**Mobile laser cladding cell with a six-axis arm**

**Who needs it**
- Repair shops that rebuild worn shafts, rolls and moulds too heavy to send away.
- Each cell is made to order for one customer by a small firm, 60 a year. Customers bring their own tools and ask for small changes.

**What it is**
- One cart with the arm, laser, controls, powder feed and cooling. It is rolled to the work, levelled and plugged in.

**Targets**
- Arm: 20 kg payload; reach at least 1.7 m from its upright axis to the tool flange.
- Returns to a taught point within ±0.1 mm; lays tracks within 0.5 mm of the path.
- Laser: 6 kW, in a spot of 4 to 6 mm.
- Two powders on board, at least 3 litres of each, either one fed at up to 100 g/min.
- Footprint at most 2.2 x 1.7 m; the arm may overhang.
- Mass at most 1,500 kg. Rolls on a flat shop floor and stands firm at work.
- The protective window in the beam can be changed without resetting the powder aim.

**Site**
- 380 V three-phase, at most 30 kW, often unsteady. Argon on a 6 mm hose. No cooling water.
- Conductive metal dust: control enclosure to IP54.
- A low barrier keeps feet and trolleys off the cables. It takes 500 N at its top.

**Must fit**
- Tool flange ISO 9409-1-63-4-M6.
- Laser fibre with a QBH plug.
- The customer's laser screens: two door contacts, a reset button and a lamp.

**Safety**
- Emergency stop to IEC 60204-1. Teaching to ISO 10218-1: at most 250 mm/s, laser off.

**Cost**
- Build cost at most €80,000, laser included. Tooling must pay back within the first year's 60 cells.

---

## What the brief asks of the arm

Two load cases count: 20 kg at the flange with the arm stretched level, and the cladding head. The head weighs about 8.7 kg, but its centre lies 0.23 m off the last axis and 0.29 m beyond the flange.

Links of 580 mm and 831 mm (825 along, 100 offset), a shoulder 170 mm out and a 164 mm hand give 1,745 mm of reach.

## Where everything stands

| Choice | Taken | Alternative | Why it loses |
|---|---|---|---|
| Arm on the cart | Near a corner, 320 and 316 mm from two edges | Middle of a 2.2 x 1.7 m deck | 0.85 m of a 1.7 m reach is spent over the deck |
| J1 motor | Beside the axis, geared to a hollow reducer | On the axis | It blocks the way up for the cables |
| Arm housings | Sand castings | Milled from solid | The forearm weighs over 2 kg; its bar, 158 x 294 mm, weighs 15.6 kg |
| Beam optics | Water-cooled copper mirrors | Lenses | A lens can be cooled only at its rim |
| Two powders | A hopper and metering disc each | One shared disc | It must be cleaned at each change |

Deck and cabinets are the counterweight. The stretched arm pulls with about 120 kg m over the nearest feet; the rest of the cart holds with about 1,160 kg x 0.68 m = 790 kg m.

The deck is 1,976 x 1,540 x 20 mm. Across its full width the plate has a second moment of 1.0 million mm⁴; one 100 x 100 x 4 tube has 2.3 million. Three cross tubes and a two-piece spine therefore stiffen it. The arm's base should tilt about 0.12 mrad per kN m, an estimate still to be tested.

Six M20 feet carry the cell at work, with the castors 2 mm off the floor. Each castor takes 500 kg. On a flat floor they carry 1,400 / 4 = 350 kg on average, but on an uneven one two may have to take 700 kg each.

## Six drives

Estimated link masses are 36 kg (upper arm), 38 (elbow), 19 (forearm) and 8 (wrist). With 20 kg at full stretch, J2 holds (36 x 0.29 + 38 x 0.67 + 19 x 1.15 + 8 x 1.45 + 20 x 1.58) x 9.81 = 990 N m. An upper arm of 730 mm would ask 1,150 N m of it, 7% more than it gives continuously, so this one is 580 mm long.

| Axis | Drive | Needs, N m | Gives continuously, N m |
|---|---|---|---|
| J1 | 1.5 kW, 136:1 | no gravity load | 510 |
| J2 | 3 kW, 161:1 | 990; 840 with the head | 1,078 |
| J3 | 1.5 kW, 121:1 | 400 | 410 |
| J4 | 400 W, belt and 50:1 | 47 with the head | 72 |
| J5 | 400 W, belt and 80:1 | 47 with the head | 82 |
| J6 | 200 W, 50:1 | 20 with the head | 22 |

J1's peak of 1,530 N m turns about 150 kg m² at 10 rad/s², so it reaches 110°/s in 0.19 s.

J2's motor alone could hold 9.5 x 161 x 0.8 = 1,224 N m; the reducer sets the limit. Its bearings carry the upper arm directly.

J1's spur gears sit ahead of the reducer, which divides their play: 0.16 / 76 / 35.75 x 1,745 = 0.10 mm at the flange, or ±0.05 mm.

Every kilogram at the wrist costs J2 9.81 x 1.41 = 14 N m. Elbow, forearm, fork and wrist body are therefore aluminium; turret and upper arm are ductile iron. J2's peak of 2,690 N m at 148 mm meets its stops with 18 kN, so the polyurethane pads stand on dowelled steel blocks.

## Putting powder into the beam

The collimating mirror, f 200, makes a 32 mm beam; the second, f 150, focuses it. The two powder jets cross 17 mm below the tip, 24 mm short of the focus. There the beam is 32 x 24 / 150 = 5.1 mm wide, and 6 kW gives about 300 W/mm². None to six 1 mm shims set it from 5.5 to 4.2 mm.

The protective glass slides out in a drawer while the nozzle keeps its setting. Four screws centre the nozzle on the beam.

Each hopper's tube holds 152² x π/4 x 230 = 4.2 litres. A disc with a groove at 38 mm radius carries the powder. A strip 5 x 1.5 mm at 15 rpm moves 27 cm³/min, or 120 g/min at 4.5 g/cm³. One Y block joins the hoppers' hoses and another splits the stream between the jets, so either hopper feeds both.

## Materials and processes at 60 a year

| Pieces | Material | Process | What it asks of the shape |
|---|---|---|---|
| Base | cast iron | sand casting, milling | draft, stock on the seats |
| Turret, upper arm | ductile iron | sand casting, milling | draft, cored rooms |
| Elbow, forearm, fork, wrist body | A356 | sand casting, milling | draft, cores with openings to bear in |
| J1 gears | 42CrMo4 | hobbing, hardening | free run-out for the hob |
| Flanges, collar, hopper pieces | C45, 42CrMo4, 6061 | turning | round sections |
| Head blocks | 6061 | milling | square bar or plate, few set-ups |
| Nozzle | copper | turning, drilling | a lid to close its water channel |
| Deck, frame, fence | S235 | laser cutting, sawing, welding | straight cuts |
| Cabinets | DC01, 2 to 3 mm | laser cutting, bending | at most two bends a panel |
| Covers, glands | PA12 | powder printing | no tooling |

Wooden patterns and core boxes are the only large tooling. Laser source, chiller, stabilizer, controller, servo motors, reducers, mirrors and castors are bought. J1 shares its motor with J3, and J4 with J5.

## Cables, dust and stopping

The arm's harness rises through a 42 mm bore in J1, loops to the shoulder in a sleeve, runs inside the upper arm and passes through hollow J4. At J5, the last motor's leads lie in a flat coil, which winds instead of twisting.

Fibre and hoses slide through loose loops on a boom. At its tip 100 N gives 100 x 761 / 402 = 190 MPa in the 16 mm rod. S235 yields at 235 MPa, so nobody may hang on it. A label under the rod says so.

Supply goes through the main switch, then the stabilizer, then the breakers. The console has gaskets, sealed glands and a filter fan. A stop drops the laser's enable and two contactors in series, and the brakes close. In teach mode the laser has no enable.

## Building and servicing

1. Weld deck, frame and posts; fit castors and feet.
2. Build the arm on its base from J1 outward, then screw and dowel it to the deck.
3. Fit boom and head; stick the label under the rod.
4. Set down chiller, stabilizer, feeder and console; wire and pipe them; stick the floor label on the console.
5. Hang the fence panels.

Each axis has two reamed holes for a zeroing gauge. The laser comes out through the rear hatch, the controller through the front door.

## Check against the brief

- **Payload 20 kg:** not shown yet. At full stretch J2 needs 990 of its 1,078 N m, and J3 400 of its 410. J3 has almost nothing in hand, and J2 only 8%, both on estimated masses: the links must still be weighed, and J3 needs a larger reducer if they come out heavier. A 20 kg tool must also keep its centre within 22 / (20 x 9.81) = 0.11 m of J6 and, at full stretch, no more than 10 / (20 x 9.81) = 0.05 m beyond the flange. The cladding head's weight alone takes about 20 of J6's 22 N m; the head must be weighed, and the drag of its fibre and hoses on J6 is to be tested. If they ask more, J6 needs a larger motor; its reducer takes 39 N m.
- **Reach:** met, 1,745 mm.
- **±0.1 mm:** to be tested; J1's gears take ±0.05.
- **Path within 0.5 mm:** to be tested; base tilt takes about 0.12 x 1.2 x 1.75 = 0.25 mm.
- **6 kW, spot 4 to 6 mm:** met by calculation, 4.2 to 5.5 mm.
- **Powder:** volume met, 4.2 litres each; 100 g/min to be tested.
- **Footprint:** met, about 2,010 x 1,540 mm with the castors swung out.
- **Mass:** to be tested on the scales; without powder the pieces add up to about 1,400 kg.
- **Rolling:** to be tested, as an uneven floor can overload two castors. On the flat floor of the brief, the usual rule of total mass over three castors gives 1,500 / 3 = 500 kg, just their rating. A label on the console's front forbids other floors; castors for 1,500 / 2 = 750 kg would allow them.
- **Standing firm:** met at rest by calculation, 790 against 120 kg m. A hard stop must still be worked out: J2's peak alone gives 2,690 / 9.81 = 274 kg m.
- **Window change:** met; the nozzle stays in place.
- **Supply:** to be tested. With unlimited drives the steady draw would be 45 A x 380 V x 1.73 = 29.6 kVA, which leaves almost nothing for the stabilizer's own losses, and the drives could take 9 A more for seconds, 35.5 kVA through a 30 kVA stabilizer. While the laser fires, the controller therefore holds the drives to 6 A, 27.6 kVA in all; fast moves wait until the beam is off, and then draw 45 - 26 + 9 = 28 A at most. While the laser fires on mains 10% low, the cell still draws (45 - 3) / 0.9 = 47 A at the 50 A main switch, before the stabilizer's losses, which are to be measured.
- **Site services:** met; argon has its own inlet, and the chiller needs no site water.
- **IP54:** to be tested on the console. The feeder's 230 V control unit hangs outside it, in a cabinet with open gaps round the gas stubs (12 mm in 16 mm holes), and needs an IP54 case of its own.
- **Barrier:** to be tested at its tabs and welds. By calculation 500 N gives 37 MPa in a post, and 500 x 1,836 / 4 / 1,866 = 123 MPa in the middle of a long top rail.
- **Tool flange:** met at the screws, pilot, dowel and rim. The flange is 86 mm across at J6's zeroing hole; in front of it the rim is turned down to the standard's 80, or a tool could not centre on it.
- **Fibre and screen connections:** met; the head has a QBH receiver, and the guard lead's eight cores serve two door contacts, reset button and lamp, two each.
- **Stop and teaching standards:** to be tested.
- **Cost:** not costed. Castings, shared motors, simple sheet and untooled plastic pieces serve it. Before release the parts must be priced against the €80,000, and the patterns and core boxes against what they save on 60 cells; that payback isn't shown either.

Three limits remain. The controller holds J1 to 60° on the chiller's side: as drawn, the head would meet the chiller at about 67°, and with the arm drawn in, the controller's zones must stop it sooner. With this head J6 is held to 90° each way, to spare the fibre. The console door opens only 12° until four screws free the front fence panel.

design.py (build123d, millimetres) builds the pieces and their assembly, and ends with product, the parts list, where each made piece names the folder of its shop programs. Its other words: bodies: what moves as one, the first standing still; joins: how the copies of a body hold; joints: a tree, each at 0 in the pose drawn; stops: copies that meet at the end of a range; couples: gears, screws, belts and cables; order: each copy with the way it comes from, and how far; show: about six seconds of the product at work; yearly: how many are made in a year; spec: the ratings, loads, sizes and flows of such a product; drives: what moves each axis; tools: tool points with their payload; harnesses: wires and cables with their ends, holds and runs, cut to length. Part 1 of 7:

FILE: design.py
"""Mobile laser cladding cell: a six-axis arm for 20 kg, with console, stabilizer, powder feeder and chiller on one cart."""

import functools
import math
from collections import namedtuple

from build123d import *


# ---------------------------------------------------------------- axes and pose
DECK_TOP = 170
SHOULDER_OUT, SHOULDER_UP = 170, 495
UPPER_LENGTH = 580
ELBOW_OFFSET = 100
FORE_LENGTH = 825
HAND_LENGTH = 164
POSE = {"J1": 13, "J2": -30, "J3": 32, "J4": 0, "J5": 88, "J6": 0}  # from the upper arm upright, forearm and flange level
RANGE = {"J1": (-155, 60), "J2": (-65, 140), "J3": (-110, 75), "J4": (-180, 180), "J5": (-115, 115), "J6": (-360, 360)}

CART = Pos(0, 0, DECK_TOP)
TURRET = CART * Rot(0, 0, POSE["J1"])
UPPER = TURRET * Pos(SHOULDER_OUT, 0, SHOULDER_UP) * Rot(0, POSE["J2"], 0)
ELBOW = UPPER * Pos(0, 0, UPPER_LENGTH) * Rot(0, POSE["J3"], 0)
FORE = ELBOW * Pos(0, 0, ELBOW_OFFSET) * Rot(POSE["J4"], 0, 0)
WRIST = FORE * Pos(FORE_LENGTH, 0, 0) * Rot(0, POSE["J5"], 0)
HAND = WRIST * Rot(POSE["J6"], 0, 0)
HEAD = HAND * Pos(HAND_LENGTH, 0, 0) * Rot(0, -90, 0)

# ---------------------------------------------------------------- shop standards
FIT = 0.04  # play of a spigot in its H7 seat, taken off the spigot
PRESS = 0.02  # interference of one ring of a bearing
FLOAT = 0.5  # axial room behind its other ring, as the reducer's bearing locates the part
CORD, RING_SEAT, RING_ROOM = 2, 1.5, 4.7  # O-rings are squeezed by a quarter; room: seat less ring bore, in diameter
LEAD = 0.6  # lead-in chamfer
EDGE_BREAK = 0.3  # on cut edges that a hand meets; where no program cuts it, it is dressed by hand
SLOT_ROOM = 1  # a dowel's slot is so much longer than wide
DRAFT = 1.5
PITCH = {3: 0.5, 4: 0.7, 5: 0.8, 6: 1, 8: 1.25, 10: 1.5, 12: 1.75, 16: 2, 20: 2.5}
CLEARANCE = {3: 3.4, 4: 4.5, 5: 5.5, 6: 6.6, 8: 9, 10: 11, 12: 13.5, 16: 17.5}
CAP_HEAD = {3: (5.5, 2.5), 4: (7, 3), 5: (8.5, 4), 6: (10, 5), 8: (13, 6), 10: (16, 8), 12: (18, 10), 16: (24, 14)}  # ISO 4762: head, key
NUT = {4: (7, 3.2), 5: (8, 4.7), 6: (10, 5.2), 8: (13, 6.8), 12: (18, 10.8), 20: (30, 18)}  # ISO 4032: across flats, height
WELD_NUT = {4: (9, 3.5), 5: (10, 4), 8: (14, 6.5)}  # DIN 929
CUT = Mode.SUBTRACT


# Work planes. Each looks out of the metal; near is the side of the upper arm.
def top(z, x=0, y=0):
    return Plane((x, y, z), (1, 0, 0), (0, 0, 1))


def under(z, x=0, y=0):
    return Plane((x, y, z), (1, 0, 0), (0, 0, -1))


def near(y, x=0, z=0):
    return Plane((x, y, z), (1, 0, 0), (0, -1, 0))


def far(y, x=0, z=0):
    return Plane((x, y, z), (1, 0, 0), (0, 1, 0))


def front(x, y=0, z=0):
    return Plane((x, y, z), (0, 1, 0), (1, 0, 0))


def back(x, y=0, z=0):
    return Plane((x, y, z), (0, -1, 0), (-1, 0, 0))


def radial(r, angle, z):
    return Plane((*polar(r, angle), z), (0, 0, 1), (*polar(1, angle), 0))


# Patterns
def polar(r, angle):
    return r * math.cos(math.radians(angle)), r * math.sin(math.radians(angle))


def ring(circle, count, start=0):
    return [polar(circle / 2, start + 360 * k / count) for k in range(count)]


def corners(wide, high, x=0, y=0):
    return [(x + i * wide / 2, y + j * high / 2) for i, j in ((-1, -1), (1, -1), (1, 1), (-1, 1))]


CENTRE = [(0, 0)]

# Sets of holes: the pieces, their screws and their programs all take them from here.
Holes = namedtuple("Holes", "kind face spots d depth through pitch sink_d sink", defaults=(False, 0, 0, 0))


def tapped(face, spots, m, depth, through=False, pitch=None):
    return Holes("tap", face, spots, m, depth, through, pitch or PITCH[m])


def clear(face, spots, m, depth, sink=0, sink_d=None):
    return Holes("drill", face, spots, CLEARANCE[m], depth, True, 0, sink_d or CAP_HEAD[m][0] + (1 if m < 8 else 2), sink)


def drilled(face, spots, d, depth, through=True):
    return Holes("drill", face, spots, d, depth, through)


def reamed(face, spots, d, depth, through=False):
    return Holes("ream", face, spots, d, depth, through)


def zero_hole(face):
    """Each axis has one in both of its links; the two pins of its mastering gauge enter only at zero"""
    return reamed(face, CENTRE, 4, 6)


Slot = namedtuple("Slot", "face long wide deep")


def slot_and_hole(dowels):
    """For the piece that goes onto two dowels: a reamed hole locates it, and a slot that points at the hole clocks it"""
    first, second = [dowels.face.from_local_coords(spot) for spot in dowels.spots]
    wide = dowels.d + FIT / 2
    return Slot(Plane(first, second - first, dowels.face.z_dir), wide + SLOT_ROOM, wide, dowels.depth), dowels._replace(spots=dowels.spots[1:])


def hole_sizes(holes):
    """The drill, the depth of its full diameter, and the depth of the tap or reamer that follows."""
    if holes.kind == "tap":
        cut = holes.depth + 2 * holes.pitch * holes.through
        return round(holes.d - holes.pitch + 0.01, 1), cut + 2 * holes.pitch, cut
    if holes.kind == "ream":
        return holes.d - 0.2, holes.depth + holes.through + 1, holes.depth + holes.through
    return holes.d, holes.depth + 0.5 * holes.through, 0


# Sketches
def outline(points, r=0):
    """A polygon; a third number at a corner is its own radius."""
    with BuildSketch() as sketch:
        Polygon(*[p[:2] for p in points], align=None)
        for p in points:
            if radius := p[2] if len(p) > 2 else r:
                fillet(sketch.vertices().sort_by_distance((*p[:2], 0))[0], radius)
    face = sketch.sketch.face()
    return face if face.normal_at().Z > 0 else -face


def rect(x0, x1, y0, y1, r=0):
    return outline([(x0, y0), (x1, y0), (x1, y1), (x0, y1)], r)


def discs(d, spots=CENTRE):
    with BuildSketch() as sketch:
        with Locations(*spots):
            Circle(d / 2)
    return sketch.sketch


def slots(length, wide, spots=CENTRE, angle=0):
    with BuildSketch() as sketch:
        with Locations(*spots):
            SlotOverall(length, wide, rotation=angle)
    return sketch.sketch


def hexagon(flats):
    return outline(ring(flats / math.cos(math.pi / 6), 6))


def oval(x0, r0, x1, r1):
    """Two circles on the x axis and their common tangents."""
    angle = math.degrees(math.acos((r0 - r1) / (x1 - x0)))
    (ax, ay), (bx, by) = polar(r0, angle), polar(r1, angle)
    with BuildSketch() as sketch:
        with BuildLine():
            Line((x0 + ax, -ay), (x1 + bx, -by))
            ThreePointArc((x1 + bx, -by), (x1 + r1, 0), (x1 + bx, by))
            Line((x1 + bx, by), (x0 + ax, ay))
            ThreePointArc((x0 + ax, ay), (x0 - r0, 0), (x0 + ax, -ay))
        make_face()
    return sketch.sketch.face()


def drafted(u0, u1, half, r, draft=2):
    """Section of a casting that parts along u: a rounded box whose ends lean in from the parting."""
    lean = half * math.tan(math.radians(draft))
    return outline([(u0, 0, 0), (u0 + lean, -half), (u1 - lean, -half), (u1, 0, 0), (u1 - lean, half), (u0 + lean, half)], r)


def stepped(outside, inside=(), lead=LEAD):
    """Half section of a turned piece from (diameter, z) corners, outside and inside, both with z rising. Square outer corners get the lead-in."""
    inside = inside or [(0, outside[0][1]), (0, outside[-1][1])]
    points, section = [Vector(d / 2, z) for d, z in [*outside, *reversed(inside)]], []
    for before, p, after in zip(points[-1:] + points, points, points[1:] + points[:1]):
        a, b = p - before, after - p
        if lead and p.X and a.cross(b).Z > 0 and abs(a.dot(b)) < 1e-6 and min(a.length, b.length) > 2.4 * lead:
            section += [p - a.normalized() * lead, p + b.normalized() * lead]
        else:
            section.append(p)
    return [(p.X, p.Y) for p in section]


def drill_point(d, z, hole, way=1):
    """The corners of the cone that a drill leaves beyond z, down to a smaller hole."""
    return [(d, z), (hole, z + way * 0.3 * (d - hole))][::way]


def steps(start, *lands):
    """The corners of cylinders in a row: from z = start, each (diameter, z of its end)."""
    return [corner for (d, end), begin in zip(lands, [start] + [z for _, z in lands]) for corner in ((d, begin), (d, end))]


# Features, added to the part that is being built
def pad(sketch, face, length, mode=Mode.ADD, taper=0, both=False):
    return extrude(face * sketch, length, dir=face.z_dir, taper=taper, both=both, mode=mode)


def pocket(sketch, face, depth):
    return extrude(face * sketch, depth, dir=-face.z_dir, mode=CUT)


def spin(section, face=Plane.XY, mode=Mode.ADD):
    return revolve(face.location * (Plane.XZ * outline(section)), Axis(face.origin, face.z_dir), mode=mode)


def drill(*sets):
    for holes in sets:
        d, deep, cut = hole_sizes(holes)
        wide, first = (holes.sink_d, holes.sink) if holes.sink else (holes.d, cut)
        mouth = [(wide / 2, 1), (wide / 2, -first), (d / 2, -first)] if first else [(d / 2, 1)]
        tool = Solid.revolve(Plane.XZ * outline([(0, 1), *mouth, (d / 2, -deep), (0, -deep - 0.3 * d)]), 360, Axis.Z)
        add([holes.face.location * Pos(*spot) * tool for spot in holes.spots], mode=CUT)


def dowel_slot(*places):
    for slot in places:
        pocket(slots(slot.long, slot.wide), slot.face, slot.deep)


def rim(part, axis, end=-1):
    """The outer edges of the last (or first) face along an axis."""
    return part.faces().filter_by(GeomType.PLANE).sort_by(axis)[end].outer_wire().edges()


def break_rims(part, *faces):
    """Breaks the outer edges of a casting's machined faces, which lie on these work planes."""
    lands = [land for face in faces for land in part.faces().filter_by(face) if abs(face.to_local_coords(land.center()).Z) < 1e-3]
    chamfer([edge for land in lands for edge in land.outer_wire().edges()], EDGE_BREAK)


# ---------------------------------------------------------------- standard parts
@functools.cache
def make_cap_screw(m, length):
    head, key = CAP_HEAD[m]
    with BuildPart() as screw:
        spin(stepped(steps(-length, (m, 0), (head, m)), lead=m / 12))
        pocket(hexagon(key), top(m), 0.55 * m)
    return screw.part


@functools.cache
def make_button_screw(m, length):
    with BuildPart() as screw:
        spin([(0, -length), (m / 2, -length), (m / 2, 0), (0.95 * m, 0), (0.95 * m, 0.1 * m), (0.75 * m, 0.35 * m), (0.4 * m, 0.55 * m), (0, 0.55 * m)])
        pocket(hexagon(0.62 * m), top(0.55 * m), 0.35 * m)
    return screw.part


@functools.cache
def make_hex_screw(m, length):
    with BuildPart() as screw:
        pad(hexagon(NUT[m][0]), top(0), 0.66 * m)
        pad(discs(m), under(0), length)
    return screw.part


@functools.cache
def make_set_screw(m, length):
    with BuildPart() as screw:
        pad(discs(m), under(0), length)
        pocket(hexagon(m / 2), top(0), m / 2)
    return screw.part


@functools.cache
def make_nut(m, sizes=None):
    flats, high = sizes or NUT[m]
    with BuildPart() as nut:
        pad(hexagon(flats), top(0), high)
        Hole(m / 2)
    return nut.part


def make_ring(bore, outer, wide):
    """A washer, or one ring of a sealed ball bearing."""
    with BuildPart() as part:
        spin(stepped(steps(0, (outer, wide)), steps(0, (bore, wide)), 0.3))
    return part.part


def make_inner_ring(bore, outer, wide):
    return make_ring(bore, (bore + outer) / 2 - 0.1, wide)


def make_outer_ring(bore, outer, wide):
    return make_ring((bore + outer) / 2, outer, wide)


def make_dowel(d, length):
    with BuildPart() as pin:
        spin(stepped(steps(0, (d, length)), lead=d / 10))
    return pin.part


def make_o_ring(bore):
    with BuildPart() as seal:
        Torus((bore + CORD) / 2, CORD / 2)
    return seal.part


def make_lip_seal(shaft, outer, wide):
    r, s = outer / 2, shaft / 2
    with BuildPart() as seal:
        spin([(s + 1, 0), (r, 0), (r, wide), (r - 2, wide), (r - 2, 2), (s + 3, 2), (s + 3, wide - 1), (s, wide - 1), (s, wide - 3)])
    return seal.part


def make_collar_plug():
    with BuildPart() as plug:
        spin(stepped(steps(-8, (10, 0), (14, 3))))
        pocket(hexagon(5), top(3), 5)
    return plug.part


def clip_centre(d):
    """Where the bundle lies in a P-clip, from the foot of its screw."""
    return d / 2 + 8, 0, d / 2 + 2


def make_p_clip(d):
    x, _, z = clip_centre(d)
    with BuildPart() as clip:
        pad(discs(d + 3.8), near(0, x, z), 5, both=True)
        pad(outline([(-5, -5, 4), (x, -5), (x, 5), (-5, 5, 4)]), top(0), 1.5)
        pad(discs(d), near(0, x, z), 5, CUT, both=True)
        pocket(discs(CLEARANCE[4]), top(1.5), 1.5)
    return clip.part


def make_grommet(bore, hole, wall):
    with BuildPart() as grommet:
        spin(stepped(steps(-wall - 2, (hole + 3, -wall), (hole, 0), (hole + 6, 3)), steps(-wall - 2, (bore, 3))))
    return grommet.part


MAINS_GLAND, LARGE_GLAND, SMALL_GLAND, GLAND_GRIP = (40, 22.5), (32, 19), (20, 8.5), (16, 24)  # thread and cable; the seal, from and to


def make_cable_gland(m, cable):
    with BuildPart() as gland:
        pad(hexagon(m + 4), top(0), 6)
        spin(stepped(steps(-10, (m, 8), (m + 4, GLAND_GRIP[1])), lead=1))
        Hole(cable / 2 + 3)
    return gland.part


def make_gland_seal(cable):
    with BuildPart() as seal:
        pad(discs(cable + 6) - discs(cable), top(GLAND_GRIP[0]), GLAND_GRIP[1] - GLAND_GRIP[0])
    return seal.part


STUD_FACE, STUD_END, THIN_WASHER = 2, 10, 1


@functools.cache
def make_earth_stud():
    with BuildPart() as stud:
        spin(stepped(steps(0, (16, STUD_FACE), (5, STUD_END)), lead=0))
    return stud.part


# ---------------------------------------------------------------- servo motors: flange face at z = 0, shaft along +z
Servo = namedtuple("Servo", "frame flange pilot spigot circle screw shaft shoulder reach key stator brake encoder")
SERVO_3000 = Servo(130, 14, 110, 6, 145, 8, 22, 7, 55, 6, 140, 182, 218)  # J2
SERVO_1500 = Servo(100, 10, 95, 3, 115, 8, 19, 6, 55, 6, 145, 190, 228)  # J1 and J3
SERVO_400 = Servo(60, 7, 50, 3, 70, 5, 14, 4, 30, 5, 70, 98, 119)  # J4 and J5
SERVO_200 = Servo(60, 7, 50, 3, 70, 5, 14, 4, 30, 5, 52, 80, 100)  # J6
KEY_PROUD, KEYWAY = 2.2, 2.6  # above the shaft
SOCKET_D, SOCKET_OUT, PLUG_OUT, PLUG_TAIL = 23, 20, 62, 42
REAR_SOCKETS, REAR_SOCKET_HIGH = [(-10, -10), (10, -10)], 7  # the small motors' sockets for power and encoder


def servo_bolts(s):
    return ring(s.circle, 4, 45)


def servo_section(s, less=0):
    """The square frame, fluted at the corners for the flange screws."""
    half, flute = s.frame / 2 - less, polar(s.circle / 2, 45)[0] - CAP_HEAD[s.screw][0] / 2 - 1
    quarter = [Vector(half, flute), Vector(flute, flute), Vector(flute, half)]
    return outline([(*tuple(p.rotate(Axis.Z, 90 * k))[:2], r) for k in range(4) for p, r in zip(quarter, (2, 5, 2))])


def power_socket(s):
    return Plane((-s.frame / 2 - SOCKET_OUT, 0, 20 - s.stator), (0, 0, 1), (-1, 0, 0))


def encoder_socket(s):
    return Plane((-s.frame / 2 - SOCKET_OUT / 2, 0, 19 - s.encoder), (0, 0, 1), (-1, 0, 0))


def keyed_bore(s):
    return discs(s.shaft) + rect(0, s.shaft / 2 + KEYWAY, -s.key / 2, s.key / 2)


@functools.cache
def make_servo_stator(s):
    with BuildPart() as stator:
        pad(rect(-s.frame / 2, s.frame / 2, -s.frame / 2, s.frame / 2, s.screw), under(0), s.flange)
        pad(servo_section(s), under(0), s.stator)
        spin(stepped(steps(0, (s.pilot - FIT, s.spigot))))
        pocket(discs(CLEARANCE[s.screw], servo_bolts(s)), top(0), s.flange)
        spin(stepped(steps(-s.stator, (s.shaft + 6.1, 10 - s.stator), (0.5 * s.frame + 1, -16), (s.shaft + 6.1, s.spigot)), lead=0), mode=CUT)
        if s.frame > 60:
            pad(rect(-16, 16, -16, 16, 3), power_socket(s).offset(-SOCKET_OUT), 4)
            pad(discs(SOCKET_D), power_socket(s).offset(-SOCKET_OUT), SOCKET_OUT)
    return stator.part


@functools.cache
def make_servo_brake(s):
    with BuildPart() as brake:
        pad(servo_section(s, 0.5), under(-s.stator), s.brake - s.stator)
        spin(stepped(steps(-s.brake, (s.shaft + 6.1, 5 - s.brake), (0.55 * s.frame + 2, 10 - s.brake), (s.shaft + 6.1, -s.stator)), lead=0), mode=CUT)
    return brake.part


@functools.cache
def make_servo_encoder(s):
    with BuildPart() as cap:
        pad(servo_section(s, 2), under(-s.brake), s.encoder - s.brake)
        fillet(rim(cap, Axis.Z, 0), 1.5)
        pocket(discs(36), top(-s.brake), 12)
        if s.frame > 60:
            pad(discs(SOCKET_D), encoder_socket(s).offset(-SOCKET_OUT), SOCKET_OUT)
        else:
            for spot, half in zip(REAR_SOCKETS, (5.3, 6.8)):
                pad(rect(-half - 1.2, half + 1.2, -5, 5) - rect(-half, half, -3.8, 3.8), under(-s.encoder, *spot), REAR_SOCKET_HIGH)
    return cap.part


@functools.cache
def make_servo_rotor(s):
    """Shaft with its key, magnet pack, brake disc and code disc."""
    journal = s.shaft + 6
    with BuildPart() as rotor:
        spin(stepped(steps(-s.brake - 8, (32, -s.brake - 6), (journal, 5.3 - s.brake), (0.55 * s.frame, 9.7 - s.brake), (journal, 10.3 - s.stator),
                           (0.5 * s.frame, -16.3), (journal, s.shoulder), (s.shaft - FIT / 2, s.reach)), lead=0.4))
        pad(slots(s.reach - s.shoulder - 6, s.key, angle=90), front(0, 0, (s.reach + s.shoulder) / 2 + 1), s.shaft / 2 + KEY_PROUD)
        drill(shaft_thread(s))
    return rotor.part


def shaft_thread(s):
    return tapped(top(s.reach), CENTRE, s.key, 3 * s.key)


def make_dust_cap():
    """While the plug is on, it hangs by its strap, whose eye is stretched over the socket."""
    with BuildPart() as cap:
        pad(discs(SOCKET_D + 5) + rect(0, 38, -2, 2) - discs(SOCKET_D - 0.1), top(-10.4), 1.4)
        spin(stepped(steps(-6, (28, 6)), steps(-6, (SOCKET_D, 3), (0, 6))), near(0, 36, 4))
    return cap.part


def make_motor_plug():
    """Angled plug with a coupling nut; the socket's mouth is at z = 0 and the cable leaves along +x."""
    with BuildPart() as plug:
        spin(stepped(steps(-9, (31, 8), (26, 22), (29, 34), (24, PLUG_OUT - 14)), [(SOCKET_D, -9), (SOCKET_D, 0), (0, 0), (0, PLUG_OUT - 14)], 0))
        revolve(top(PLUG_OUT - 14) * discs(24), Axis((14, 0, PLUG_OUT - 14), (0, 1, 0)), 90)
        spin(stepped(steps(14, (24, 26), (27, PLUG_TAIL - 4), (16, PLUG_TAIL)), lead=0), front(0, 0, PLUG_OUT))
    return plug.part


# ---------------------------------------------------------------- reducers: the flange seats on z = 0, the output looks along +z
Reducer = namedtuple("Reducer", "pilot sunk flange thick body high output face circle count screw ratio")
RV_100C = Reducer(200, 10, 250, 22, 212, 57, 176, 65, 233, 16, 8, 35.75)
RV_110E = Reducer(200, 26, 244, 24, 200, 48, 164, 56, 222, 12, 10, 161)
RV_40E = Reducer(160, 20, 190, 20, 158, 36, 128, 48, 175, 16, 8, 121)
WAVE_32 = Reducer(115, 32.5, 147, 11, 115, 21, 97, 25, 132, 12, 5, 50)
WAVE_25 = Reducer(50, 4, 106, 8, 86, 27, 74, 34, 96, 8, 4, 80)
J6_RATIO = 50
J2_GROUP = [polar(66, -17), polar(66, 0), polar(66, 17), (46, 0)]
J2_GROUP_ANGLES = (90, 210, 330)
J2_BOLTS = [tuple(Vector(*p).rotate(Axis.Z, a))[:2] for a in J2_GROUP_ANGLES for p in J2_GROUP]
J3_ROW, J3_STEP = 41, 28
J3_BOLTS = [(i * J3_ROW, k * J3_STEP) for i in (-1, 1) for k in (-1, 0, 1)]
J1_OUTPUT_THREADS = tapped(top(RV_100C.face), ring(140, 9), 12, 24)
J1_TUBE_THREADS = tapped(under(-RV_100C.sunk), ring(66, 4), 5, 12)
J1_INPUT_TOP, J1_INPUT_SPIGOT, J1_HOLLOW, TUBE_D = 93, 62, 52, 50
J1_INPUT_THREADS = tapped(top(J1_INPUT_TOP), ring(82, 6), 6, 14)
J2_OUTPUT_THREADS = tapped(top(RV_110E.face), J2_BOLTS, 12, 26)
J3_OUTPUT_THREADS = tapped(top(RV_40E.face), J3_BOLTS, 12, 26)
J4_OUTPUT_THREADS = tapped(top(WAVE_32.face), ring(72, 12), 5, 9)
J4_INPUT_END, J4_INPUT_D, J4_HOLLOW = -39.5, 54, 36
J4_INPUT_THREADS = tapped(under(J4_INPUT_END), ring(45, 6), 4, 10)
WAVE_25_THREADS = tapped(top(WAVE_25.face), ring(57, 8, 22.5), 5, 10)
INPUT_HUB, SEAL_LEAD = 40, (36.8, 4.4)  # the 20 degree cone that opens the seal's lip, DIN 3760
# The inputs of J2, J3 and J6 go in on their motors: an end screw draws each against its shaft's shoulder, and the key is a tight fit
INPUT_GEAR, INPUT_END, GENERATOR_D, GENERATOR_END = 26, 23.8, 44, 25.8


def case_bolts(r):
    return ring(r.circle, r.count, 180 / r.count)


@functools.cache
def make_reducer_case(r, floor=0):
    """floor: the bore of the input cover that closes a strain wave unit."""
    bore = steps(-r.sunk, (floor, 2), (r.output + 0.2, r.high)) if floor else steps(-r.sunk, (r.output + 0.2, 4), (r.output + 12, r.thick), (r.output + 0.2, r.high))
    with BuildPart() as case:
        spin(stepped(steps(-r.sunk, (r.pilot - FIT, 0), (r.flange, r.thick), (r.body - FIT, r.high)), bore))
        pocket(discs(CLEARANCE[r.screw], case_bolts(r)), top(r.thick), r.thick)
    return case.part


def carrier(r):
    """A cycloidal reducer's output, with the collar that its angular contact pair holds."""
    return steps(-r.sunk, (r.output - FIT, 4.1), (r.output + 11.8, r.thick - 0.1), (r.output - FIT, r.face))


def make_j1_reducer_output():
    with BuildPart() as output:
        spin(stepped(carrier(RV_100C), steps(-RV_100C.sunk, (TUBE_D, 24), (84, 40), (72.2, RV_100C.face))))
        drill(J1_OUTPUT_THREADS, J1_TUBE_THREADS)
    return output.part


def make_j1_reducer_input():
    with BuildPart() as gear:
        spin(stepped(steps(24.2, (83, 39.8), (72, RV_100C.face + 6), (96, J1_INPUT_TOP), (J1_INPUT_SPIGOT - FIT, J1_INPUT_TOP + 3)), steps(24.2, (J1_HOLLOW, J1_INPUT_TOP + 3))))
        drill(J1_INPUT_THREADS)
    return gear.part


def make_cycloidal_output(r, threads):
    with BuildPart() as output:
        spin(stepped(carrier(r), steps(-r.sunk, (INPUT_HUB + 0.2, 11), (INPUT_GEAR + 0.2, INPUT_END + 8), (0, r.face))))
        drill(threads)
    return output.part


def make_cycloidal_input(s, gap):
    """The input gear, keyed for a motor whose face lies gap behind the reducer's seat."""
    with BuildPart() as gear:
        spin(stepped([(SEAL_LEAD[0], s.shoulder - gap), *steps(s.shoulder - gap + SEAL_LEAD[1], (INPUT_HUB, 10), (INPUT_GEAR, INPUT_END))]))
        pad(keyed_bore(s), top(-gap), s.reach + 1, CUT)
        drill(clear(top(INPUT_END), CENTRE, shaft_thread(s).d, INPUT_END + gap - s.reach))
    return gear.part


def make_wave_output(r, threads, inside):
    with BuildPart() as output:
        spin(stepped(steps(2.2, (r.output - FIT, r.face)), inside))
        drill(threads)
    return output.part


def make_j4_reducer_output():
    return make_wave_output(WAVE_32, J4_OUTPUT_THREADS, steps(2.2, (44.2, WAVE_32.face)))


def make_wrist_reducer_output():
    return make_wave_output(WAVE_25, WAVE_25_THREADS, steps(2.2, (GENERATOR_D + 0.2, GENERATOR_END + 1), (12, GENERATOR_END + 6), (0, WAVE_25.face)))


def make_j4_reducer_input():
    with BuildPart() as shaft:
        spin(stepped(steps(J4_INPUT_END, (J4_INPUT_D - FIT, 2), (44, WAVE_32.face - 1)), steps(J4_INPUT_END, (J4_HOLLOW, WAVE_32.face - 1))))
        drill(J4_INPUT_THREADS)
    return shaft.part


def make_j5_reducer_input():
    s = SERVO_400
    with BuildPart() as shaft:
        spin(stepped(steps(-22, (s.shaft - FIT / 2, -8), (24, 2.2), (GENERATOR_D, GENERATOR_END))))
        pad(slots(12, s.key - FIT, angle=90), front(0, 0, -15), s.shaft / 2 + KEY_PROUD)
    return shaft.part


def make_j6_reducer_input():
    with BuildPart() as hub:
        spin(stepped(steps(-WAVE_25.sunk, (24, 2.2), (GENERATOR_D, GENERATOR_END))))
        pad(keyed_bore(SERVO_200), top(-WAVE_25.sunk), 26.5, CUT)
        drill(clear(top(GENERATOR_END), CENTRE, shaft_thread(SERVO_200).d, 4))
    return hub.part


# ---------------------------------------------------------------- belts, HTD 5M, 9 wide
BELT_PITCH, BELT_WIDE, BELT_BACK, BELT_LAND = 5, 9, 1.17, 0.57
GROOVE_WIDE, GROOVE_DEEP = 3.2, 2.2
MOTOR_TEETH, J4_TEETH, J5_TEETH = 24, 40, 30
J4_CENTRES, J5_CENTRES = 68.8, 162.4  # belts of 60 and 92 teeth
BELT_PLANE = 23  # from the motor's face


def pitch_radius(teeth):
    return teeth * BELT_PITCH / (2 * math.pi)


def pulley_grooves(teeth):
    with BuildSketch() as grooves:
        with PolarLocations(pitch_radius(teeth) - BELT_LAND, teeth):
            SlotOverall(2 * GROOVE_DEEP, GROOVE_WIDE)
    return grooves.sketch


def pulley_thread(teeth, hub):
    r = 14 if hub else pitch_radius(teeth) - 3
    return tapped(radial(r, 180, -11 if hub else 0), CENTRE, 4, r - SERVO_400.shaft / 2, True)


@functools.cache
def make_pulley(teeth, hub):
    """Flanged pulley, centred on its belt."""
    d = 2 * (pitch_radius(teeth) - BELT_LAND)
    lands = [(d + 5, -5.5), (d, 5.5), (d + 5, 7)]
    with BuildPart() as pulley:
        spin(stepped(steps(-15, (28, -7), *lands) if hub else steps(-7, *lands), lead=0))
        pad(pulley_grooves(teeth), top(0), 5.5, CUT, both=True)
        pad(keyed_bore(SERVO_400), top(0), 15, CUT, both=True)
        drill(pulley_thread(teeth, hub))
        pad(discs(4.2), pulley_thread(teeth, hub).face, 3, CUT)
    return pulley.part


def make_belt(teeth, centres):
    r0, r1 = pitch_radius(MOTOR_TEETH), pitch_radius(teeth)
    with BuildPart() as belt:
        pad(oval(0, r0 + BELT_BACK, centres, r1 + BELT_BACK), top(0), BELT_WIDE / 2, both=True)
        pad(oval(0, r0 - BELT_LAND, centres, r1 - BELT_LAND), top(0), BELT_WIDE / 2, CUT, both=True)
    return belt.part


# ---------------------------------------------------------------- base
FOOT, FOOT_THICK, BASE_TOP = 380, 26, 175
BELL = [(0, 0), (188, 0), (184, 70, 90), (128, 136, 14), (126, BASE_TOP), (0, BASE_TOP)]
BELL_ROOM = [(0, 0), (174, 0), (170, 66, 78), (118, 126), (97, 142), (97, BASE_TOP), (0, BASE_TOP)]
BOX_BACK, BOX_HALF, BOX_TOP, BOX_WALL = -256, 102, 148, 10
BOX_FACE = back(BOX_BACK, 0, 78)
BOX_WINDOW = (-82, 82, -46, 46, 10)
FOOT_HOLES = clear(top(FOOT_THICK), corners(320, 320), 16, FOOT_THICK, 2, 32)
FOOT_DOWELS = reamed(under(0), [(115, -174), (115, 174)], 10, FOOT_THICK, True)
FOOT_SLOT, FOOT_DOWEL = slot_and_hole(FOOT_DOWELS)
BASE_THREADS = tapped(top(BASE_TOP), case_bolts(RV_100C), 8, 20)
BOX_THREADS = tapped(BOX_FACE, corners(172, 112), 5, 9)
RATING_FACE = Plane(near(-BOX_HALF).location * Rot(-DRAFT, 0, 0) * Pos(-200, 92))
RATING_THREADS = tapped(RATING_FACE, corners(68, 58), 3, 5)
BASE_ZERO = zero_hole(back(-174.5, 0, 215))


def base_skin():
    with BuildPart() as skin:
        pad(rect(BOX_BACK - 4, -60, -BOX_HALF, BOX_HALF, 6), top(0), BOX_TOP, taper=DRAFT)
        fillet(rim(skin, Axis.Z), 2)
        pad(rect(-FOOT / 2, FOOT / 2, -FOOT / 2, FOOT / 2, 28), top(0), FOOT_THICK, taper=DRAFT)
        spin(BELL)
        fillet(skin.edges(Select.NEW), 2.4)
        pad(rect(-176, -136, -46, 46, 8), top(BOX_TOP - 4), 86, taper=DRAFT)  # lug that the J1 stop meets
        fillet(skin.edges(Select.NEW), 5)
    return skin.part


def base_room():
    with BuildPart() as room:
        pad(rect(BOX_BACK + 16, -80, BOX_WALL + 4 - BOX_HALF, BOX_HALF - BOX_WALL - 4, 8), top(BOX_WALL + 2), BOX_TOP - 2 * BOX_WALL - 2)
        fillet(rim(room, Axis.Z) + rim(room, Axis.Z, 0), 6)
        spin(BELL_ROOM)
        pad(rect(*BOX_WINDOW), BOX_FACE, 20, both=True)
    return room.part


def seat(face, d, depth):
    """A bored seat with its lead-in."""
    spin([(0, 1), (d / 2 + LEAD, 1), (d / 2 + LEAD, 0), (d / 2, -LEAD), (d / 2, -depth), (0, -depth)], face, CUT)


def make_base():
    skin, room = base_skin(), base_room()
    with BuildPart() as base:
        add(skin)
        add(room, mode=CUT)
        split(bisect_by=BOX_FACE, keep=Keep.BOTTOM)
        seat(top(BASE_TOP), RV_100C.pilot, RV_100C.sunk + 2)
        dowel_slot(FOOT_SLOT)
        drill(FOOT_HOLES, FOOT_DOWEL, BASE_THREADS, BOX_THREADS, RATING_THREADS, BASE_ZERO, STANDOFF_THREADS, BATTERY_COVER_THREADS, BATTERY_WAY)
    return base.part


def make_rating_plate():
    with BuildPart() as plate:
        pad(rect(-39, 39, -34, 34, 3), top(0), 1)
        pocket(discs(CLEARANCE[3], RATING_THREADS.spots), top(1), 1)
    return plate.part


# The connector plate carries the arm's two sockets; the battery board lies under a cover of its own on the box's far wall
PANEL_THICK = 4
Inlet = namedtuple("Inlet", "x long screws opening")
INLET_SIZES, INLET_FLANGE, INLET_HIGH, HOOD_ENTRY = [Inlet(42, 93, 103, 86), Inlet(-42, 73, 83, 65)], 4.5, 28, (56, 21)  # heavy-duty sizes 16B for power and 10B for signals; the hood's gland: height, length
LATCH_WIDE, LATCH_OUT = 57, 16  # over the levers' pivots and rollers, which leaves 27 between the sockets; the bails beyond the housing
INLET_THREADS = tapped(top(PANEL_THICK), [spot for inlet in INLET_SIZES for spot in corners(32, inlet.screws, inlet.x)], 4, PANEL_THICK, True)
BATTERY_FACE = Plane(Rot(0, 0, 180) * near(-BOX_HALF).location * Rot(-DRAFT, 0, 0) * Pos(207, 82))
BOARD_AT, BOARD_SIZE, BOARD_THICK, STANDOFF = (0, 6), (76, 76), 1.6, 10
BATTERY_COVER, BATTERY_WALL, BATTERY_TAB = (43, 49, 42), 2.5, 6.5  # half width, half length, height
BATTERY_GASKET = (3, 2)  # thickness, and squeezed once the cover stands on its tabs
BATTERY_COVER_THREADS = tapped(BATTERY_FACE, ring(112, 2, 90), 4, 7)
BATTERY_WAY = drilled(Plane(BATTERY_FACE.location * Pos(0, -37)), CENTRE, 10, 13)
BOARD_HOLES = corners(66, 66)
CELL_X, CELL_ROWS, HOLDER_PEGS = -24, (18, -2), [(2.75, 6), (49.25, -6)]  # two holders for AA cells
STANDOFF_THREADS = tapped(Plane(BATTERY_FACE.location * Pos(*BOARD_AT)), BOARD_HOLES, 3, 5)
PANEL = CART * BOX_FACE.location
INLETS = [PANEL * Pos(inlet.x, 0, PANEL_THICK) for inlet in INLET_SIZES]
BOARD = CART * STANDOFF_THREADS.face.offset(STANDOFF).location


def make_connector_plate():
    with BuildPart() as plate:
        pad(rect(-95, 95, -65, 65, 6), top(0), PANEL_THICK)
        pocket(discs(CLEARANCE[5], BOX_THREADS.spots), top(PANEL_THICK), PANEL_THICK)
        for inlet in INLET_SIZES:
            pocket(rect(-17.5, 17.5, -inlet.opening / 2, inlet.opening / 2, 3), top(PANEL_THICK, inlet.x), PANEL_THICK)
        drill(INLET_THREADS)
    return plate.part


def make_battery_cover():
    x, y, high = BATTERY_COVER
    with BuildPart() as cover:
        pad(rect(-x, x, -y, y, 4), top(0), high)
        fillet(rim(cover, Axis.Z), 3)
        pad(slots(2 * y + 28, 16, angle=90), top(0), BATTERY_TAB)
        pad(rect(BATTERY_WALL - x, x - BATTERY_WALL, BATTERY_WALL - y, y - BATTERY_WALL, 1.5), top(0), high - BATTERY_WALL, CUT)
        pad(rect(-x, x, -y - 0.5, y + 0.5), top(0), BATTERY_GASKET[1], CUT)
        pocket(discs(CLEARANCE[4], BATTERY_COVER_THREADS.spots), top(BATTERY_TAB), BATTERY_TAB)
    return cover.part


def make_battery_gasket():
    (x, y, _), (thick, squeezed) = BATTERY_COVER, BATTERY_GASKET
    with BuildPart() as gasket:
        pad(rect(-x, x, -y, y, 4) - rect(4 - x, x - 4, 4 - y, y - 4, 1.5), under(squeezed), thick)
    return gasket.part


TONGUE_X, TONGUE_LENGTH, TONGUE_TIE = -12.5, 104, 90


def make_cable_tongue():
    """Welded to the connector plate; the harness is tied to its neck"""
    half = [(14, 0, 0), (9, TONGUE_TIE - 8), (5, TONGUE_TIE - 6), (5, TONGUE_TIE + 6), (9, TONGUE_TIE + 8), (9, TONGUE_LENGTH)]
    with BuildPart() as tongue:
        pad(outline(half + [(-u, *rest) for u, *rest in reversed(half)], 1), top(0), PANEL_THICK)
    return tongue.part


def make_arm_socket(inlet):
    """With its two locking levers, shut."""
    tip = inlet.long / 2 + LATCH_OUT
    pivot, roller = (tip - 32, 14), (tip - 40, 34)
    with BuildPart() as socket:
        pad(outline([(tip - 38, 8), (tip - 24, 8), (tip, 22), (tip, 34), (tip - 47, 40)], 3), front(0), 24, both=True)
        pad(discs(8, [pivot, roller]), front(0), LATCH_WIDE / 2, both=True)
        pad(rect(-21.5, 21.5, 0, tip - 3), top(0), 42, CUT)
        pad(discs(6, [pivot]), front(0), 24, both=True)
        mirror(about=Plane.XZ)
        pad(rect(-21.5, 21.5, -inlet.screws / 2 - 5, inlet.screws / 2 + 5, 4), top(0), INLET_FLANGE)
        pad(rect(-21, 21, -inlet.long / 2, inlet.long / 2, 4), top(0), INLET_HIGH)
        pad(rect(-17, 17, -inlet.opening / 2, inlet.opening / 2, 2), top(0), 8, CUT)
        pocket(discs(CLEARANCE[4], corners(32, inlet.screws)), top(INLET_FLANGE), INLET_FLANGE)
    return socket.part


def hood_mouth(inlet):
    return far(inlet.long / 2 + HOOD_ENTRY[1], 0, HOOD_ENTRY[0])


def make_arm_hood(inlet):
    with BuildPart() as hood:
        pad(rect(-21, 21, -inlet.long / 2, inlet.long / 2, 5), top(INLET_HIGH), 52, taper=2)
        fillet(rim(hood, Axis.Z), 3)
        pad(hexagon(32), hood_mouth(inlet).offset(-24), 24)
    return hood.part


def make_standoff():
    with BuildPart() as standoff:
        pad(hexagon(5.5), under(0), STANDOFF)
        pad(discs(3), under(-STANDOFF), 4)
        pocket(discs(3), top(0), 7)
    return standoff.part


def make_battery_board():
    with BuildPart() as board:
        with BuildSketch():
            Rectangle(*BOARD_SIZE)
            with Locations(*BOARD_HOLES):
                Circle(1.6, mode=CUT)
            with Locations(*[(CELL_X + u, y + v) for y in CELL_ROWS for u, v in HOLDER_PEGS]):
                Circle(1.3, mode=CUT)
        extrude(amount=BOARD_THICK)
    return board.part


# ---------------------------------------------------------------- J1: turret plate, gears and cable tube
J1_FACE = BASE_TOP + RV_100C.face
DRUM_FOOT, DRUM_TOP, DRUM_R, CHAMBER = 260, 346, 140, 216
TURRET_BOLTS = [polar(122, a) for a in (20, 45, 70, 140, 160, 215, 242.5, 270, 297.5, 325)]
PLATE_RIM, PLATE_BOSSES = 268, ring(246, 5, 21)
TURRET_PLATE = stepped(steps(J1_FACE - 4, (PLATE_RIM + 10, DRUM_FOOT), (CHAMBER - 0.1, DRUM_FOOT + 4)), steps(J1_FACE - 4, (RV_100C.output, J1_FACE), (104, DRUM_FOOT + 4)))
TURRET_PLATE_HOLES = clear(top(DRUM_FOOT + 4), J1_OUTPUT_THREADS.spots, 12, 24, 13)
TURRET_PLATE_THREADS = tapped(top(DRUM_FOOT), TURRET_BOLTS, 10, 24, True)
TURRET_PLATE_ZERO = zero_hole(radial(PLATE_RIM / 2, 180, 250))
MODULE, PINION_TEETH, WHEEL_TEETH, BACKLASH = 2, 20, 76, 0.08
J1_MOTOR_ANGLE, J1_MOTOR_FACE = 108, 350
J1_MOTOR_AT = polar(MODULE * (PINION_TEETH + WHEEL_TEETH) / 2, J1_MOTOR_ANGLE)
GEAR_FOOT, GEAR_WIDE = BASE_TOP + J1_INPUT_TOP, 20
WHEEL_BEARING, WHEEL_SHOULDER, WHEEL_RECESS = (60, 78, 10), 26, 4  # 6812: tight on the wheel, a slide fit in the turret
WHEEL_JOURNAL, WHEEL_BEARING_SEAT = WHEEL_BEARING[0] + PRESS, WHEEL_BEARING[1] + FIT
WHEEL_BLANK = stepped(steps(0, (MODULE * (WHEEL_TEETH + 2), GEAR_WIDE), (66, WHEEL_SHOULDER), (WHEEL_JOURNAL, WHEEL_SHOULDER + 9.5)),
                      steps(0, (J1_INPUT_SPIGOT, WHEEL_RECESS), (J1_HOLLOW, WHEEL_SHOULDER + 9.5)))
WHEEL_HOLES = clear(top(GEAR_WIDE), J1_INPUT_THREADS.spots, 6, GEAR_WIDE, 7)
PINION_WIDE, PINION_RECESS = GEAR_WIDE + 2, 9
PINION_LENGTH = J1_MOTOR_FACE - SERVO_1500.shoulder - GEAR_FOOT + 1
PINION_BLANK = stepped(steps(0, (MODULE * (PINION_TEETH + 2), PINION_WIDE), (32, PINION_LENGTH)), steps(0, (25, PINION_RECESS), (SERVO_1500.shaft, PINION_LENGTH)))
TUBE_FOOT, TUBE_TOP, TUBE_BORE = BASE_TOP - RV_100C.sunk, 330, 42
TUBE_GROOVE = (47, 319, 321.8)  # diameter, from, to: for an O-ring 47 x 2
CABLE_TUBE = stepped(steps(TUBE_FOOT - 6, (78, TUBE_FOOT), (TUBE_D - FIT, TUBE_TOP)), steps(TUBE_FOOT - 6, (TUBE_BORE, TUBE_TOP)), 1)
CABLE_TUBE_HOLES = clear(under(TUBE_FOOT - 6), J1_TUBE_THREADS.spots, 5, 6)


def turret_plate_outline():
    with BuildSketch() as sketch:
        Circle(PLATE_RIM / 2)
        with Locations(*PLATE_BOSSES):
            Circle(15)
        fillet([v for v in sketch.vertices() if abs(math.hypot(v.X, v.Y) - PLATE_RIM / 2) < 0.01 and abs(v.Y) > 1], 12)
    return sketch.sketch


def make_turret_plate():
    waste = discs(PLATE_RIM + 20) - turret_plate_outline()
    with BuildPart() as plate:
        spin(TURRET_PLATE)
        pocket(waste, top(DRUM_FOOT), TURRET_PLATE_THREADS.depth)
        drill(TURRET_PLATE_HOLES, TURRET_PLATE_THREADS, TURRET_PLATE_ZERO)
    return plate.part


def tooth_gaps(teeth):
    """The involute gaps of a 20 degree spur gear that has a tooth on +x."""
    pitch = MODULE * teeth / 2
    base, root, tip = pitch * math.cos(math.radians(20)), pitch - 1.25 * MODULE, pitch + 1.1 * MODULE

    def roll(r):
        a = math.acos(min(base / r, 1))
        return math.tan(a) - a

    low = max(base, root)
    flank = [(r, math.degrees((math.pi * MODULE / 2 + BACKLASH) / (2 * pitch) + roll(r) - roll(pitch))) for r in (low + (tip - low) * k / 5 for k in range(6))]
    left, right = [polar(r, a) for r, a in flank], [polar(r, -a) for r, a in flank]
    floor = [polar(root, flank[0][1]), polar(root, -flank[0][1])] if base > root else []
    with BuildSketch() as gap:
        with BuildLine():
            Spline(*left)
            Polyline(left[-1], (tip + 1, 0), right[-1])
            Spline(*right)
            Polyline(left[0], *floor, right[0])
        make_face()
    return Sketch([Rot(0, 0, (k + 0.5) * 360 / teeth) * gap.face() for k in range(teeth)])


def make_centre_wheel():
    with BuildPart() as wheel:
        spin(WHEEL_BLANK)
        pad(tooth_gaps(WHEEL_TEETH), top(0), GEAR_WIDE, CUT)
        drill(WHEEL_HOLES)
    return wheel.part


def make_j1_pinion():
    with BuildPart() as pinion:
        spin(PINION_BLANK)
        pad(tooth_gaps(PINION_TEETH), top(0), PINION_WIDE, CUT)
        pad(keyed_bore(SERVO_1500), top(0), PINION_LENGTH, CUT)
    return pinion.part


def make_pinion_washer():
    with BuildPart() as washer:
        pad(discs(24.5) - discs(CLEARANCE[6]), top(0), WASHER_PLATE)
    return washer.part


def groove(d, start, end, out=10):
    spin([(d / 2, start), (d / 2 + out, start), (d / 2 + out, end), (d / 2, end)], mode=CUT)


ARM_BUNDLE, BUSH_LENGTH, TURRET_BUNDLE, J6_BUNDLE = 15.5, 14, 8, 6


def make_cable_bush():
    """Slit, so that it closes round the harness in the turret's bore"""
    with BuildPart() as bush:
        spin(stepped(steps(0, (TUBE_D + 0.8, BUSH_LENGTH)), steps(0, (ARM_BUNDLE, BUSH_LENGTH)), 1.5))
    return bush.part


def make_cable_tube():
    with BuildPart() as tube:
        spin(CABLE_TUBE)
        groove(*TUBE_GROOVE)
        drill(CABLE_TUBE_HOLES)
    return tube.part


# ---------------------------------------------------------------- turret
CHEEK_NEAR, CHEEK_FAR, J2_SEAT_Y, J2_MOTOR_Y, J2_RING = 46, 10, -50, 14, 123
J2_SEAT = near(J2_SEAT_Y, SHOULDER_OUT, SHOULDER_UP)
J2_MOTOR_SEAT = far(J2_MOTOR_Y, SHOULDER_OUT, SHOULDER_UP)
J1_MOTOR_SEAT = top(J1_MOTOR_FACE, *J1_MOTOR_AT)
DRUM = [(0, DRUM_FOOT), (DRUM_R, DRUM_FOOT), (DRUM_R, DRUM_TOP - 8, 14), (0, DRUM_TOP)]
CHEEK = [(-126, 300), (-126, 362, 30), (46, 625, 126), (300, 625, 128), (300, 456, 100), (218, 322, 30), (176, 268), (100, 268)]
CHEEK_POCKET = [(-66, 424), (36, 424), (10, 474), (10, 532)]
CABLE_WINDOW = (-34, 34, 358, 404, 12)
GLAND_AT = (0, 380)
GEAR_ROOM = [(0, DRUM_FOOT), (CHAMBER / 2 - 3, DRUM_FOOT), (CHAMBER / 2 - 5, 318, 10), (52, 318, 6), (50, 294, 3), (0, 294)]
PAD_R, PAD_SIZE, STOP_BLOCK = 148, (40, 22, 50), 44  # the J2 stops: a polyurethane pad on a block that is so long in the way of the blow
STOP_PLACES = [Rot(0, 0, angle) * Pos(PAD_R, 0) * Rot(0, 0, turn) * Pos(0, (PAD_SIZE[1] + STOP_BLOCK) / 2) for angle, turn in ((180, 0), (-75, 180))]
STOP_BLOCK_HOLES = clear(top(PAD_SIZE[2]), ring(22, 2, 90), 10, PAD_SIZE[2], 11)
STOP_BLOCK_DOWELS = reamed(under(0), ring(26, 2), 8, 13)
STOP_BLOCK_SLOT, STOP_BLOCK_DOWEL = slot_and_hole(STOP_BLOCK_DOWELS)  # the slot lies across the blow, so both dowels bear
PAD_THREADS, PAD_FLOOR = tapped(near(-STOP_BLOCK / 2, 0, 24), ring(24, 2), 6, 14), 8
TURRET_HOLES = clear(top(J1_MOTOR_FACE), TURRET_BOLTS, 10, J1_MOTOR_FACE - DRUM_FOOT, 30, 20)
J1_MOTOR_THREADS = tapped(J1_MOTOR_SEAT, servo_bolts(SERVO_1500), 8, 17)
J2_CASE_THREADS = tapped(J2_SEAT, case_bolts(RV_110E), 10, 24)
J2_MOTOR_THREADS = tapped(J2_MOTOR_SEAT, servo_bolts(SERVO_3000), 8, 18)
STOP_BLOCK_THREADS = tapped(J2_SEAT, [tuple((place * Pos(*spot)).position)[:2] for place in STOP_PLACES for spot in STOP_BLOCK_HOLES.spots], 10, 20)
STOP_DOWELS = reamed(J2_SEAT, [tuple((place * Pos(*spot)).position)[:2] for place in STOP_PLACES for spot in STOP_BLOCK_DOWELS.spots], 8, 13)
GLAND_SPOTS = corners(108, 50, -6, 2)
GLAND_THREADS = tapped(near(J2_SEAT_Y, *GLAND_AT), GLAND_SPOTS, 5, 10)
STOP_FACE, STOP_SPIGOT, STOP_GRIP = under(DRUM_FOOT, 158), (28, 8), 37  # the J1 stop's spigot takes the shear
STOP_THREAD = tapped(STOP_FACE.offset(-STOP_SPIGOT[1] - 1), CENTRE, 16, 27)
# Each grease room has an inlet and an outlet, and its faces are closed with flange sealant
TURRET_GREASE_PORTS = [*[tapped(radial(DRUM_R, angle, 300), CENTRE, 10, 10, pitch=1) for angle in (283, 57.5)], tapped(J2_MOTOR_SEAT, ring(156, 2, 90), 10, 10, pitch=1)]
TURRET_CLIP_THREADS = tapped(far(CHEEK_FAR), [(-60, -385), (58, -440)], 4, 8)
TURRET_ZERO = zero_hole(front(299.5, -30, SHOULDER_UP))
INPUT_SEAL = (INPUT_HUB, 62, 7)
PINION_WELL, CHAMBER_SEAT, TUBE_SEAT, BEARING_RELIEF, J2_INPUT_WAY = 50, 6, 58, (72, 2), 30


def grease_way(port, length):
    return drilled(port.face, port.spots, hole_sizes(port)[0], length)


TURRET_GREASE_WAYS = [grease_way(port, length) for port, length in zip(TURRET_GREASE_PORTS, (38, 38, 29))]

def turret_skin():
    """As cast, with stock on the faces that are machined."""
    with BuildPart() as cheek:
        pad(outline(CHEEK), near(0), CHEEK_NEAR, taper=DRAFT)
        fillet(rim(cheek, Axis.Y, 0), 4)
    with BuildPart() as skin:
        add(cheek.part)
        extrude(near(0) * -outline(CHEEK), CHEEK_FAR, taper=DRAFT)
        extrude(near(-CHEEK_NEAR) * -outline(CHEEK_POCKET, 9), CHEEK_NEAR - 6, taper=3, mode=CUT)
        spin(DRUM)
        spin([(0, 0), (J2_RING + 2, 0), (J2_RING, -J2_SEAT_Y), (0, -J2_SEAT_Y)], near(0, SHOULDER_OUT, SHOULDER_UP))
        spin([(0, 0), (100, 0), (96, J2_MOTOR_Y), (0, J2_MOTOR_Y)], far(0, SHOULDER_OUT, SHOULDER_UP))
        for land in turret_lands():
            pad(land, near(0), -J2_SEAT_Y, taper=1.1)
        pad(rect(110, 184, DRUM_FOOT - 2, 304, 6), near(0), 26, taper=DRAFT, both=True)  # nose for the J1 stop
        pad(rect(J1_MOTOR_AT[0] - 58, J1_MOTOR_AT[0] + 58, -J1_MOTOR_FACE - 6, -312, 5), far(0), 146, taper=DRAFT)  # J1 motor pad
        fillet(skin.edges(Select.NEW), 4)
        loft([far(0) * rect(52, 70, -420, -320, 4), far(104) * rect(56, 66, -340, -324, 4)])  # rib
    return skin.part


def turret_lands():
    """Raised seats for the cable gland and the two stops."""
    half = STOP_BLOCK / 2 + 3
    pads = [Pos(SHOULDER_OUT, SHOULDER_UP) * place * rect(*span, -half - PAD_SIZE[1], half, 3) for place, span in zip(STOP_PLACES, ((-46, 23), (-23, 46)))]
    return [Pos(*GLAND_AT) * rect(-69, 57, -32, 36, 6), *pads]


def turret_room():
    with BuildPart() as room:
        spin(GEAR_ROOM)
        spin([(0, 0), (RV_110E.pilot / 2 - 3, 0), (RV_110E.pilot / 2 - 5, -24), (90, -25), (88, -36, 4), (0, -36)], J2_SEAT)
    return room.part


def motor_seat(face, s, through):
    """Pilot, seal seat and way for the input gear."""
    seat(face, s.pilot, s.spigot + 1)
    seat(face.offset(-s.spigot - 1), INPUT_SEAL[1], seal_depth(s) - s.spigot - 1)
    pocket(discs(INPUT_HUB + 6), face, through)


def seal_depth(s):
    return s.shoulder + 2 + INPUT_SEAL[2]


J1_PAD_FACE = (-66, 66, -62, 62)


def make_turret():
    skin, room = turret_skin(), turret_room()
    with BuildPart() as turret:
        add(skin)
        add(room, mode=CUT)
        split(bisect_by=top(DRUM_FOOT))
        pocket(rect(*CABLE_WINDOW), near(J2_SEAT_Y), CHEEK_FAR - J2_SEAT_Y + 1)
        pad(rect(*J1_PAD_FACE, 10), J1_MOTOR_SEAT, 10, CUT)
        seat(under(DRUM_FOOT), CHAMBER, CHAMBER_SEAT)
        seat(under(GEAR_FOOT + WHEEL_SHOULDER), WHEEL_BEARING_SEAT, WHEEL_BEARING[2] + FLOAT)
        pocket(discs(BEARING_RELIEF[0]), under(GEAR_FOOT + WHEEL_SHOULDER), WHEEL_BEARING[2] + BEARING_RELIEF[1])
        seat(under(GEAR_FOOT + WHEEL_SHOULDER + WHEEL_BEARING[2] + BEARING_RELIEF[1]), TUBE_D, TUBE_SEAT)
        seat(J1_MOTOR_SEAT, SERVO_1500.pilot, SERVO_1500.spigot + 1)
        pocket(discs(PINION_WELL), under(DRUM_FOOT, *J1_MOTOR_AT), J1_MOTOR_FACE - DRUM_FOOT)
        seat(J2_SEAT, RV_110E.pilot, RV_110E.sunk + 2)
        motor_seat(J2_MOTOR_SEAT, SERVO_3000, J2_INPUT_WAY)
        seat(STOP_FACE, STOP_SPIGOT[0], STOP_SPIGOT[1] + 1)
        drill(TURRET_HOLES, J1_MOTOR_THREADS, J2_CASE_THREADS, J2_MOTOR_THREADS, STOP_BLOCK_THREADS, GLAND_THREADS, STOP_THREAD, TURRET_CLIP_THREADS)
        drill(*TURRET_GREASE_WAYS, *TURRET_GREASE_PORTS, STOP_DOWELS, TURRET_ZERO)
        break_rims(turret, under(DRUM_FOOT), J2_SEAT, J2_MOTOR_SEAT)
    return turret.part


STOP_PIN = stepped(steps(-STOP_SPIGOT[1], (STOP_SPIGOT[0] - FIT, 0), (36, 55)), steps(-STOP_SPIGOT[1], (CLEARANCE[16], STOP_GRIP), (26, 55)), 1)


def make_stop_pin():
    with BuildPart() as pin:
        spin(STOP_PIN)
    return pin.part


def stop_block_outline():
    return rect(-PAD_SIZE[0] / 2, PAD_SIZE[0] / 2, -STOP_BLOCK / 2, STOP_BLOCK / 2, 3)


def make_stop_block():
    """J2's peak torque pushes it with 18 kN, 12 MPa on its pad: the dowels take the shear, and the farther screw 15 kN."""
    with BuildPart() as block:
        pad(stop_block_outline(), top(0), PAD_SIZE[2])
        dowel_slot(STOP_BLOCK_SLOT)
        drill(STOP_BLOCK_HOLES, STOP_BLOCK_DOWEL, PAD_THREADS)
    return block.part


def make_stop_pad():
    long, thick, high = PAD_SIZE
    with BuildPart() as buffer:
        pad(rect(-long / 2, long / 2, -thick, 0, 3), top(0, 0, -STOP_BLOCK / 2), high)
        drill(through(PAD_THREADS, thick, thick - PAD_FLOOR))
    return buffer.part


SLEEVE_D, GLAND_BORE, GLAND_PLATE, GLAND_BEND, GLAND_TURN = 24.6, 34, 4, 32, 30
GLAND_MOUTH = Plane(Pos(GLAND_BEND, 0, GLAND_PLATE) * Rot(0, GLAND_TURN, 0) * Pos(-GLAND_BEND, 0, 0))  # where the sleeve leaves


def gland_elbow():
    bend = Axis((GLAND_BEND, 0, GLAND_PLATE), (0, 1, 0))
    revolve(top(GLAND_PLATE) * (discs(GLAND_BORE + 8) - discs(GLAND_BORE)), bend, GLAND_TURN)
    spin(stepped(steps(0, (GLAND_BORE + 11, 12)), [(SLEEVE_D, 0), (SLEEVE_D, 5), (SLEEVE_D - 1, 5), (SLEEVE_D, 7), (SLEEVE_D, 12)], 0), GLAND_MOUTH)  # a barb catches a rib of the sleeve
    pocket(discs(GLAND_BORE), top(GLAND_PLATE), GLAND_PLATE)


def make_turret_gland():
    with BuildPart() as gland:
        pad(rect(-66, 54, -29, 33, 5), top(0), GLAND_PLATE)
        pocket(discs(CLEARANCE[5], GLAND_SPOTS), top(GLAND_PLATE), GLAND_PLATE)
        gland_elbow()
    return gland.part


# ---------------------------------------------------------------- upper arm
ARM_FACE, ARM_MID, ARM_HALF, ARM_SEAT, ARM_FLOOR, ARM_WALL = -190, -149, 39, -106, -126, 8
ARM_ROWS = [(20, 0, 90), (100, -5, 87), (190, -9, 77), (280, -11, 71), (400, -9, 68), (480, -4, 70), (560, 0, 73)]  # z, middle, half width
SCOOP_X, SCOOP_Z, SCOOP_DEEP, SCOOP_AXIS = -8, (150, 418), 12, -222
LUG_FLANK = [tuple(Vector(s, PAD_SIZE[1] / 2).rotate(Axis.Z, 68))[:2] for s in (PAD_R - 22, PAD_R + 24)]  # it meets a J2 stop pad squarely, 3 degrees past the range
ARM_LUG, LUG_ROOT, LUG_END = [*LUG_FLANK, *[(-x, z) for x, z in reversed(LUG_FLANK)], (0, 128, 60)], ARM_MID + ARM_HALF - 2, J2_SEAT_Y - 4
SHOULDER_HUB = [(0, 101), (94, 101, 2), (96, -ARM_MID), (94.5, -ARM_FACE, 3), (0, -ARM_FACE)]
ELBOW_HUB = [(0, 98), (97, 98), (96, 110, 4), (79, 116, 6), (78, -ARM_MID), (76, -ARM_FACE, 4), (0, -ARM_FACE)]
HUBS = [(0, 86), (UPPER_LENGTH, 67)]  # z, radius of the recess
CLAMP_AT, CLAMP_SIZE, CLAMP_SCREWS = (96, 494), (86, 38, 14), 37
MOUTH_Y = ARM_MID - ARM_HALF + ARM_WALL + 1
LAND_X, LAND_AT = -4, (118, 440)
ARM_HOLES = clear(far(ARM_SEAT), [(x, -z) for x, z in J2_BOLTS] + [(x, -z - UPPER_LENGTH) for x, z in J3_BOLTS], 12, ARM_SEAT - ARM_FLOOR + 3)
LAND_THREADS = tapped(near(ARM_FACE - 2), [(LAND_X + x, z) for z in LAND_AT for x in (-25, 25)], 8, 13, True)
